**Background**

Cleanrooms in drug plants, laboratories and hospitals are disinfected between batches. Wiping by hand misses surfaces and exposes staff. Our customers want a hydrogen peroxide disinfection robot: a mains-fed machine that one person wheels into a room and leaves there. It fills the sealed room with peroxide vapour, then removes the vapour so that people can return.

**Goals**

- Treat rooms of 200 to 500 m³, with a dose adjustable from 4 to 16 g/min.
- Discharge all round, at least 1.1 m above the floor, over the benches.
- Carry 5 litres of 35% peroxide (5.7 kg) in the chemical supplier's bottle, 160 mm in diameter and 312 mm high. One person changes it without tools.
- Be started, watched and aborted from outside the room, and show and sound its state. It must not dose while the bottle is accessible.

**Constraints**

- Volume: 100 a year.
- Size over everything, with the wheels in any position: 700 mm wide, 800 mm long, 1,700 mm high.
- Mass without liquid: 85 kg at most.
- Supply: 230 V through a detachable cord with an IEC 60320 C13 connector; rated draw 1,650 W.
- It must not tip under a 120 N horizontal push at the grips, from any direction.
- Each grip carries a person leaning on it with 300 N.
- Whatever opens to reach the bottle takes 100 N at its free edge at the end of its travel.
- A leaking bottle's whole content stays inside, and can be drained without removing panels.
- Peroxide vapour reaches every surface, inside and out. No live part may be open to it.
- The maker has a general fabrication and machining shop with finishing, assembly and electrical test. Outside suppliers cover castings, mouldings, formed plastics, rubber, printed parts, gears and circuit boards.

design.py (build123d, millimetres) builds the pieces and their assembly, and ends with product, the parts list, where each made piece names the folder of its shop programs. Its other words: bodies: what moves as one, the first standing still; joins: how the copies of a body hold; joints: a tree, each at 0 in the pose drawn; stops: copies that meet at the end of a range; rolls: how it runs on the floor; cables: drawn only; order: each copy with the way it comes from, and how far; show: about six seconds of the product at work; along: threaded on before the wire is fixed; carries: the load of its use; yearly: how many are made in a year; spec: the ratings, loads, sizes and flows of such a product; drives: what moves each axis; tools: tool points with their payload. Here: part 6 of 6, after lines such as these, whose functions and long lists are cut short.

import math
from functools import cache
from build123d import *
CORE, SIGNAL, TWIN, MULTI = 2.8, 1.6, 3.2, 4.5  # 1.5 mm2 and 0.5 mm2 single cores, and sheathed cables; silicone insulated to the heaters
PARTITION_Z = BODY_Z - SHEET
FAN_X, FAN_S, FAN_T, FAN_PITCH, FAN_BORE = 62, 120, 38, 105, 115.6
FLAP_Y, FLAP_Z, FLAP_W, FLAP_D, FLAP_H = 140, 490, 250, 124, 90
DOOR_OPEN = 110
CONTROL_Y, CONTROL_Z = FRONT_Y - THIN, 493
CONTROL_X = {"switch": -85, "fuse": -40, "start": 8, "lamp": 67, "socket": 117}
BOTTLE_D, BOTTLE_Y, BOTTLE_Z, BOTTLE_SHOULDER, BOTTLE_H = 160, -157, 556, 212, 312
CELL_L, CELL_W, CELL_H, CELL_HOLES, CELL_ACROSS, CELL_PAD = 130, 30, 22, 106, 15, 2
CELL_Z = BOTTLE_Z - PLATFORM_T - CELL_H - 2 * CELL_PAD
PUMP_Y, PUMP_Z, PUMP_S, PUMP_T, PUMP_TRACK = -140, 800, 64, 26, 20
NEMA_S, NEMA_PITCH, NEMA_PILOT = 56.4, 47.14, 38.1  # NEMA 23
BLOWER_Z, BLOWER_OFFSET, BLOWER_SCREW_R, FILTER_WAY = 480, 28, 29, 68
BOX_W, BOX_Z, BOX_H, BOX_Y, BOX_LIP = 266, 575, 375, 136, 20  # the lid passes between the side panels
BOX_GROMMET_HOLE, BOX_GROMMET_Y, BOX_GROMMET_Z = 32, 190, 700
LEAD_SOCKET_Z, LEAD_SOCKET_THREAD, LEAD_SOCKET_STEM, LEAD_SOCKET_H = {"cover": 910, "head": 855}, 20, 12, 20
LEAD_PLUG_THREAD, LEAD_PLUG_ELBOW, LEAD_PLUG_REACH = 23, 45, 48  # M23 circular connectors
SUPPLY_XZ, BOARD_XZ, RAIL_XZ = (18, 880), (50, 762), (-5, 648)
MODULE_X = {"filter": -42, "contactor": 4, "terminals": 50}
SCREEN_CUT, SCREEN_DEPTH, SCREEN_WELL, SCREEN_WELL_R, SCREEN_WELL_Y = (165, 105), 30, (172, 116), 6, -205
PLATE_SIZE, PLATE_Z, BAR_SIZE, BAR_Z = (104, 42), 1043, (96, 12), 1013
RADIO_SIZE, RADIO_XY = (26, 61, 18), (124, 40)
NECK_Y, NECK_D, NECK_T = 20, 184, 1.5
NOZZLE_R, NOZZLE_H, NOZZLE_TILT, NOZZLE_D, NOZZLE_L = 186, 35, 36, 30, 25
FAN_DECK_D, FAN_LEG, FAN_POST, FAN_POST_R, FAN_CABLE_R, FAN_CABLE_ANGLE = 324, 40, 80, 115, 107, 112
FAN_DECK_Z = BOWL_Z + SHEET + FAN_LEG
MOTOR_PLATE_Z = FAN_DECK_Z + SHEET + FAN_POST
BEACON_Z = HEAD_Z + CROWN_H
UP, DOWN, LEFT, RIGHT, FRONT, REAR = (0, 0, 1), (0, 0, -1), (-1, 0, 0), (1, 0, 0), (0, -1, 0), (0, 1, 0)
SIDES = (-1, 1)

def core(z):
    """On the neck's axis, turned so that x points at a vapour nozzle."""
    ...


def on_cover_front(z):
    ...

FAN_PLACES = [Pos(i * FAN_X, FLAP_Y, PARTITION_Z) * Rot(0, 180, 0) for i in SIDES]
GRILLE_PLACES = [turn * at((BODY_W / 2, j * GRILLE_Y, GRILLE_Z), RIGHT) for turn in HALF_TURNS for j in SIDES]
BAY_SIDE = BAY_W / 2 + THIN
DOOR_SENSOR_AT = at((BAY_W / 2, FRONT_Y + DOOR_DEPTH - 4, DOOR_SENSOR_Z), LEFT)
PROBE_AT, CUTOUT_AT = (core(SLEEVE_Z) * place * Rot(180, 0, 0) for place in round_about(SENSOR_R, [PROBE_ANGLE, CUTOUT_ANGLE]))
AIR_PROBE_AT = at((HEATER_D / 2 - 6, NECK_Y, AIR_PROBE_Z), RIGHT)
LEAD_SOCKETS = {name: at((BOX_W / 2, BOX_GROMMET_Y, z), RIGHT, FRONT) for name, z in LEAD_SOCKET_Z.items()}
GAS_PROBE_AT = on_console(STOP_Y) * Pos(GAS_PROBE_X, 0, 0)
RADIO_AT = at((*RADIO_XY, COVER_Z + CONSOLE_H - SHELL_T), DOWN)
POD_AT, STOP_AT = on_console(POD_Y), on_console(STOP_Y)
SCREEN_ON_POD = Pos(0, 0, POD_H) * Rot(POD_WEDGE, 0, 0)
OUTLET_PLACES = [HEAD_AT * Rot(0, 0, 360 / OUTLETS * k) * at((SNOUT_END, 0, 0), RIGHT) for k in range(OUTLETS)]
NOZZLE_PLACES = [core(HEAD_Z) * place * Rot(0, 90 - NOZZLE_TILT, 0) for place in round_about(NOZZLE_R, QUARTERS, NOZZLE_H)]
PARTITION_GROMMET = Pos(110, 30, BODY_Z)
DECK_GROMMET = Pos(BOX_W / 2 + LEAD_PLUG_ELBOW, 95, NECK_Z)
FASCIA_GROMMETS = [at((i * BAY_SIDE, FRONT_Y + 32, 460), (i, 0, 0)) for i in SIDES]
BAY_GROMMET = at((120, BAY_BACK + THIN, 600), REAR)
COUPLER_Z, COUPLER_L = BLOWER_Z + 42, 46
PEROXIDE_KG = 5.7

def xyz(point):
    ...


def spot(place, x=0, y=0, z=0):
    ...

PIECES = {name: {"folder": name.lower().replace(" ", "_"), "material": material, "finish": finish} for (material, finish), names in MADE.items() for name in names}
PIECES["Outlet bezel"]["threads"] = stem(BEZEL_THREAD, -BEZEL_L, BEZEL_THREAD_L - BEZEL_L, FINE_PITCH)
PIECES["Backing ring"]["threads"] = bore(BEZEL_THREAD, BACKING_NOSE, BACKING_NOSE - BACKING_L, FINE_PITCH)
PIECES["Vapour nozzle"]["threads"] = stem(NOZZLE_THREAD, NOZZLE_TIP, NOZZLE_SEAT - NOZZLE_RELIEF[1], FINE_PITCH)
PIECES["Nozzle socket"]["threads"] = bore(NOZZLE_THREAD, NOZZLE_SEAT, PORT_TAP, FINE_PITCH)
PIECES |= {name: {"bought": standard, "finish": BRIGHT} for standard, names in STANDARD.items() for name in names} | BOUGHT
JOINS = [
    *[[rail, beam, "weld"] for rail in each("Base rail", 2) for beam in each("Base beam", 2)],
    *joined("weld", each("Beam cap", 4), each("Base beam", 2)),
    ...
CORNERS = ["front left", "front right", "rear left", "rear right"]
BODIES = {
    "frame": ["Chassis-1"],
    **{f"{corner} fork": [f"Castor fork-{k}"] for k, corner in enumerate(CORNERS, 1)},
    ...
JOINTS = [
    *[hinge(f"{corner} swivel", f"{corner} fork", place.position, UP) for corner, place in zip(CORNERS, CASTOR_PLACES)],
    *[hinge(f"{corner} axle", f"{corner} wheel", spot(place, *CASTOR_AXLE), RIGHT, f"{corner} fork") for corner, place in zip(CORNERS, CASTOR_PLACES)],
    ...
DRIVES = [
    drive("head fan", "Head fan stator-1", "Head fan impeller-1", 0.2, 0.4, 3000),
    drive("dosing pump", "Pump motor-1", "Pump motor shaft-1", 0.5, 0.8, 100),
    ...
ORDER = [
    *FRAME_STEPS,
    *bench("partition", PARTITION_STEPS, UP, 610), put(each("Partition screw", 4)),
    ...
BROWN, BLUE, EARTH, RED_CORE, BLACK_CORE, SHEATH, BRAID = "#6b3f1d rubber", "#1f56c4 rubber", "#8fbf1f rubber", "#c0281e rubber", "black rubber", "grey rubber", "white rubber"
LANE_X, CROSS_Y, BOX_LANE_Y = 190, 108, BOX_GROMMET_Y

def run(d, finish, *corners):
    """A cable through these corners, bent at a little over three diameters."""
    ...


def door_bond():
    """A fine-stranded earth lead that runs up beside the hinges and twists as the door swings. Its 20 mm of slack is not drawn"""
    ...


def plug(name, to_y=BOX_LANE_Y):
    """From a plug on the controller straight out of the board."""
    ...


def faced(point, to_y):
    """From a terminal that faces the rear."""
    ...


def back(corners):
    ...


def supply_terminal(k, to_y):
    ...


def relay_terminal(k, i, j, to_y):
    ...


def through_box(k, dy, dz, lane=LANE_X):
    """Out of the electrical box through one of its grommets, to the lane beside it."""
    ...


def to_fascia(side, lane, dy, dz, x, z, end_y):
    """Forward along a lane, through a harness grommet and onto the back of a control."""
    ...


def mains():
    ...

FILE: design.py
def low_voltage():
    def below(name, lane, dy, dz):
        """From the board out of the box's right grommet."""
        return [*plug(name, BOX_LANE_Y + dy), *through_box(1, dy, dz, lane)]

    def to_socket(name, socket, dy, dz, *via):
        """From the board to the back of a lead socket."""
        start, end = [*plug(name, BOX_LANE_Y + dy), *via], spot(LEAD_SOCKETS[socket], z=-LEAD_SOCKET_STEM) + (0, dy, dz)
        return [*start, (start[-1][0], end.Y, end.Z), end]

    def from_plug(socket, dx, dz, to_y):
        return faced(spot(LEAD_SOCKETS[socket], LEAD_PLUG_REACH, 0, LEAD_PLUG_ELBOW) + (dx, 0, dz), to_y)

    def forward(name, lane, dy, dz, y, z):
        return [*below(name, lane, dy, dz), (lane, y, BOX_GROMMET_Z + dz), (lane, y, z)]

    def to_cover(dx, dy, z, y):
        """From the cover's plug up through the deck, and fore or aft under the cover."""
        hole = DECK_GROMMET.position + (dx, dy, 0)
        return [*from_plug("cover", dx, dy, hole.Y), (hole.X, hole.Y, z), (hole.X, y, z)]

    def to_head(turn, top):
        def ring(radius, z):
            return spot(core(z) * Rot(0, 0, FAN_CABLE_ANGLE), radius, turn)
        low, y = LEAD_SOCKET_Z["head"], CROSS_Y + turn
        return [*from_plug("head", -turn, 0, y), (ring(55, low).X, y, low), ring(55, low + 80), ring(55, FAN_DECK_Z - 19), ring(FAN_CABLE_R, FAN_DECK_Z - 19), ring(FAN_CABLE_R, top), ring(0, top)]

    def to_fan(name, k, lane, dz):
        hole, x, z = PARTITION_GROMMET.position + (0, 1.7 * SIDES[k], 0), FAN_PLACES[k].position.X, PARTITION_Z - FAN_T / 2
        return run(TWIN, BLACK_CORE, *forward(name, lane, 8, dz, hole.Y, 470), (hole.X, hole.Y, 470), (hole.X, hole.Y, z), (x, hole.Y, z), (x, FLAP_Y - FAN_S / 2 + 0.2, z))

    def to_control(name, lane, d, end_y):
        return run(TWIN, SHEATH, *forward("front", lane, 4, d, 160, FASCIA_GROMMETS[1].position.Z + d), *to_fascia(1, lane, 0, d, CONTROL_X[name], CONTROL_Z, end_y))

    screen, bar, probe, cell = POD_AT * SCREEN_ON_POD, on_cover_front(BAR_Z), spot(PROBE_AT, z=22), BAY_GROMMET.position
    radio, under_screen = spot(RADIO_AT, z=RADIO_SIZE[2] / 2), spot(screen, 40, 0, -SCREEN_DEPTH - 30)
    sensor, cell_z, motor_x = spot(DOOR_SENSOR_AT, z=-26), CELL_Z + CELL_PAD + CELL_H / 2, BAY_SIDE + 44
    return [
        *[run(CORE, finish, *supply_terminal(k, y), *back(plug("supply", y))) for k, y, finish in ((6, 182, RED_CORE), (3, 176, BLACK_CORE))],
        *[run(SIGNAL, finish, *plug(f"relay {k + 1}", 172 + 2 * j), *back(relay_terminal(k, 1, j, 172 + 2 * j))) for k in (0, 1) for j, finish in zip(SIDES, (BLACK_CORE, RED_CORE))],
        run(TWIN, SHEATH, *plug("contactor", 178), (MODULE_X["contactor"], 178, RAIL_XZ[1] + 80), (MODULE_X["contactor"], 178, RAIL_XZ[1] + 42)),
        run(MULTI, SHEATH, *forward("pump", motor_x, -7, -4, PUMP_Y, PUMP_Z - NEMA_S / 2)),
        run(MULTI, SHEATH, *forward("blower", LANE_X - 22, -3, -8, CROSS_Y, 585), (-40, CROSS_Y, 585), (-40, 55, 585), (-40, 55, BLOWER_Z), (-40, NECK_Y - BLOWER_OFFSET + 22.5, BLOWER_Z)),
        run(MULTI, SHEATH, *below("flap", LANE_X - 28, 2, -8), (LANE_X - 28, BOX_LANE_Y + 2, 600), (158, FLAP_Y, 600), (158, FLAP_Y, FLAP_Z + 65)),
        to_fan("fan 1", 0, LANE_X - 8, -2), to_fan("fan 2", 1, LANE_X - 4, 2),
        run(TWIN, SHEATH, *forward("door", LANE_X + 14, 0, 0, 0, sensor.Z), (LANE_X + 14, sensor.Y, sensor.Z), sensor),
        to_control("start", LANE_X, -4, CONTROL_Y + 37), to_control("lamp", LANE_X + 4, 0, CONTROL_Y + 26), to_control("socket", LANE_X + 8, 4, CONTROL_Y + 18),
        run(MULTI, SHEATH, *forward("load cell", LANE_X - 14, -7, 2, -10, cell.Z), (cell.X, -10, cell.Z), (cell.X, BOTTLE_Y, cell.Z), (cell.X, BOTTLE_Y, cell_z), (CELL_L / 2, BOTTLE_Y, cell_z)),
        run(TWIN, BRAID, *forward("sleeve probe", LANE_X - 18, -3, 7, CROSS_Y, 660), (probe.X, CROSS_Y, 660), (probe.X, probe.Y, 660), probe),
        run(TWIN, BRAID, *forward("air probe", LANE_X - 14, 2, 8, CROSS_Y + 4, 650), (55, CROSS_Y + 4, 650), (55, NECK_Y, 650), spot(AIR_PROBE_AT, z=38.5), spot(AIR_PROBE_AT, z=22)),
        *[run(d, SHEATH, *to_socket(name, "cover", dy, dz)) for name, d, dy, dz in (("screen", MULTI, -6, 3), ("gas probe", MULTI, -6, -3), ("stop", MULTI, -0.5, 5), ("status", TWIN, -0.5, 0))],
        run(MULTI, SHEATH, *to_socket("radio", "cover", -0.5, -5, (BOX_W / 2 - 30, BOX_LANE_Y - 0.5, BOARD_XZ[1] + 60))),
        run(MULTI, BLACK_CORE, *to_socket("head fan", "head", 6, 2.5)), run(TWIN, SHEATH, *to_socket("beacon", "head", 6, -2.5)),
        run(MULTI, SHEATH, *to_cover(-2.5, -5, 1008, under_screen.Y), (under_screen.X, under_screen.Y, 1008), under_screen, spot(screen, 40, 0, -SCREEN_DEPTH)),
        run(MULTI, SHEATH, *to_cover(-2.5, 5, 1005, spot(STOP_AT, z=-83).Y), spot(STOP_AT, 5, 0, -83), spot(STOP_AT, 5, 0, -47)),
        run(MULTI, SHEATH, *to_cover(3, 5, 1000, spot(GAS_PROBE_AT, z=-90).Y), spot(GAS_PROBE_AT, z=-90), spot(GAS_PROBE_AT, z=-22)),
        run(MULTI, SHEATH, *to_cover(-6, 0, 1022, 0)[:-1], (radio.X, DECK_GROMMET.position.Y, 1022), (radio.X, DECK_GROMMET.position.Y, radio.Z), (radio.X, radio.Y + RADIO_SIZE[1] / 2, radio.Z)),
        run(TWIN, SHEATH, *to_cover(3, -5, BAR_Z, spot(bar, z=-30).Y), spot(bar, z=-30), spot(bar)),
        run(MULTI, BLACK_CORE, *to_head(-2.5, MOTOR_PLATE_Z + 20), spot(core(MOTOR_PLATE_Z) * Rot(0, 0, FAN_CABLE_ANGLE), 0, -2.5)),
        run(TWIN, SHEATH, *to_head(2.5, MOTOR_PLATE_Z + 36), spot(core(BEACON_Z + 20) * Rot(0, 0, FAN_CABLE_ANGLE), 0, 2.5)),
    ]


product = {
    "name": "Hydrogen peroxide disinfection robot",
    "yearly": 100,
    "pieces": PIECES,
    "bodies": BODIES,
    "joins": JOINS,
    "joints": JOINTS,
    "stops": [{"joint": "door", "at": 0, "between": ["Latch strike-1", "Push latch-1"]}, {"joint": "door", "at": DOOR_OPEN, "between": ["Door stay-1", "Stay pin-1"]}],
    "drives": DRIVES,
    "rolls": {"along": list(FRONT), "wheels": [[f"{corner} axle", f"Castor wheel-{k}"] for k, corner in enumerate(CORNERS, 1)]},
    "tools": [{"on": "Bottle platform-1", "at": [0, BOTTLE_Y, BOTTLE_Z + BOTTLE_H / 2], "payload_kg": PEROXIDE_KG}],
    "carries": [{"on": ["Bottle platform-1"], "newtons": 60}],
    # Rails: 230 V 7.1 A from the C14 inlet through the RCBO, fuse T 10 A, main switch and filter; 24 V 14.6 A from the power supply (7 A gassing, 7.7 A aerating, 12.6 A with
    # head fan and blower at their peaks), on a 23 A plug; the drives' 24 V from the controller's 16 A stop relay; 5 V 0.5 A from its step-down module. The cord is detachable and left out.
    # Every 24 V lead leaves the controller through a slow fuse: head fan T 7 A and blower T 5 A, on 10 A plugs and 0.75 mm2 cores; on 3 A plugs and 0.34 mm2 cores, aeration fans T 2.5 A,
    # pump driver T 2 A, flap, contactor and heater relays T 1 A, screen, probe, radio and lamps T 1 A; stop circuit T 0.5 A, on a plug that fits nowhere else.
    # Earth: the inlet's core has a stud of its own on the partition; from further studs there one core each goes to the terminal block (filter, supply, air heater), the fascia, the control plate,
    # and the rear and side panels; the door's goes to the bay. Button, lamp and socket bite into the bare back of the fascia with toothed washers. Frame, handles, box and evaporator are
    # bolted bare, and the bay on masked feet. After the bonding test each earth joint is sealed with lacquer.
    # Heaters: contactor, then relay 1 to the air heater (2.2 A) with its thermal fuse, and relay 2 through the thermal cut-out to the band heater (3.9 A); PT1000 to plugs air probe, sleeve probe.
    # Head fan: own EC driver, 24 V 3.3 A, speed and tacho on plug head fan. Carrier blower: own driver, 2.1 A, plug blower. Aeration fans: MOSFET outputs, 0.75 A each, plugs fan 1, fan 2.
    # Dosing pump: DRV8825 driver, 1.5 A a phase, plug pump; 0.21 ml a turn gives 4 to 16 g/min at 17 to 68 rpm. Air flap: open and shut outputs and two end switches, plug flap.
    # No driven axis has a brake. Load cell: HX711, plug load cell. Door sensor, which permits dosing: plug door. Gas probe: plug gas probe.
    # Start button, ready lamp and the socket for an outside detector: plug front. Screen, beacon, status bar: their plugs.
    # Radio module, by which the cycle is started, watched and aborted from outside the room: second serial port, plug radio.
    # Emergency stop, plug stop: one NC contact feeds the stop relay's coil, and so cuts all six drives, the contactor and the heater relays; the other tells the controller.
    # The five leads of the top cover, and the two of the head, part from the box at a coded M23 plug each; the cover's passes through the deck's grommet.
    # The leads are tied into looms along their lanes; ties and the small plugs' bodies are not drawn
    "cables": [*mains(), door_bond(), *low_voltage()],
    "order": ORDER,
    "show": [
        {"move": {"roll": 500}, "seconds": 1.5},
        {"move": {f"{corner} swivel": 180 for corner in CORNERS}, "seconds": 0.8},
        {"move": {"door": DOOR_OPEN}, "seconds": 1},
        {"move": {"dosing pump": 720}, "seconds": 0.8, "steady": True},
        {"move": {"door": 0}, "seconds": 0.8},
        {"light": True, "seconds": 0.4},
        {"move": {"head fan": 2160, "carrier blower": 3600, "dosing pump": 1440}, "seconds": 1.2, "steady": True},
        {"move": {"air flap": 90}, "seconds": 0.8},
        {"move": {"left aeration fan": 1800, "right aeration fan": 1800, "head fan": 3960}, "seconds": 1, "steady": True},
    ],
    "spec": {
        "grams": 65000,
        "size": [None, None, 1500],
        "volts": 230,
        "watts": 1650,
        "hot": {"Band heater-1": 160, "Air heater-1": 120},
        "loads": [*[{"on": f"{side} handle-1", "newtons": newtons, "way": list(way)} for side, newtons, way in (("Left", 120, REAR), ("Right", 300, DOWN))], {"joint": "door", "newtons": 100}],
        "flows": [
            {"of": "hydrogen peroxide vapour", "bar": 0.03, "in": xyz(spot(core(COUPLER_Z + COUPLER_L / 2))), "out": xyz(spot(NOZZLE_PLACES[0], z=NOZZLE_L - 4)), "bore": 8},
            {"of": "air", "in": xyz(spot(GRILLE_PLACES[0], z=-8)), "out": xyz(spot(OUTLET_PLACES[0], z=-12)), "bore": 20},
        ],
    },
}
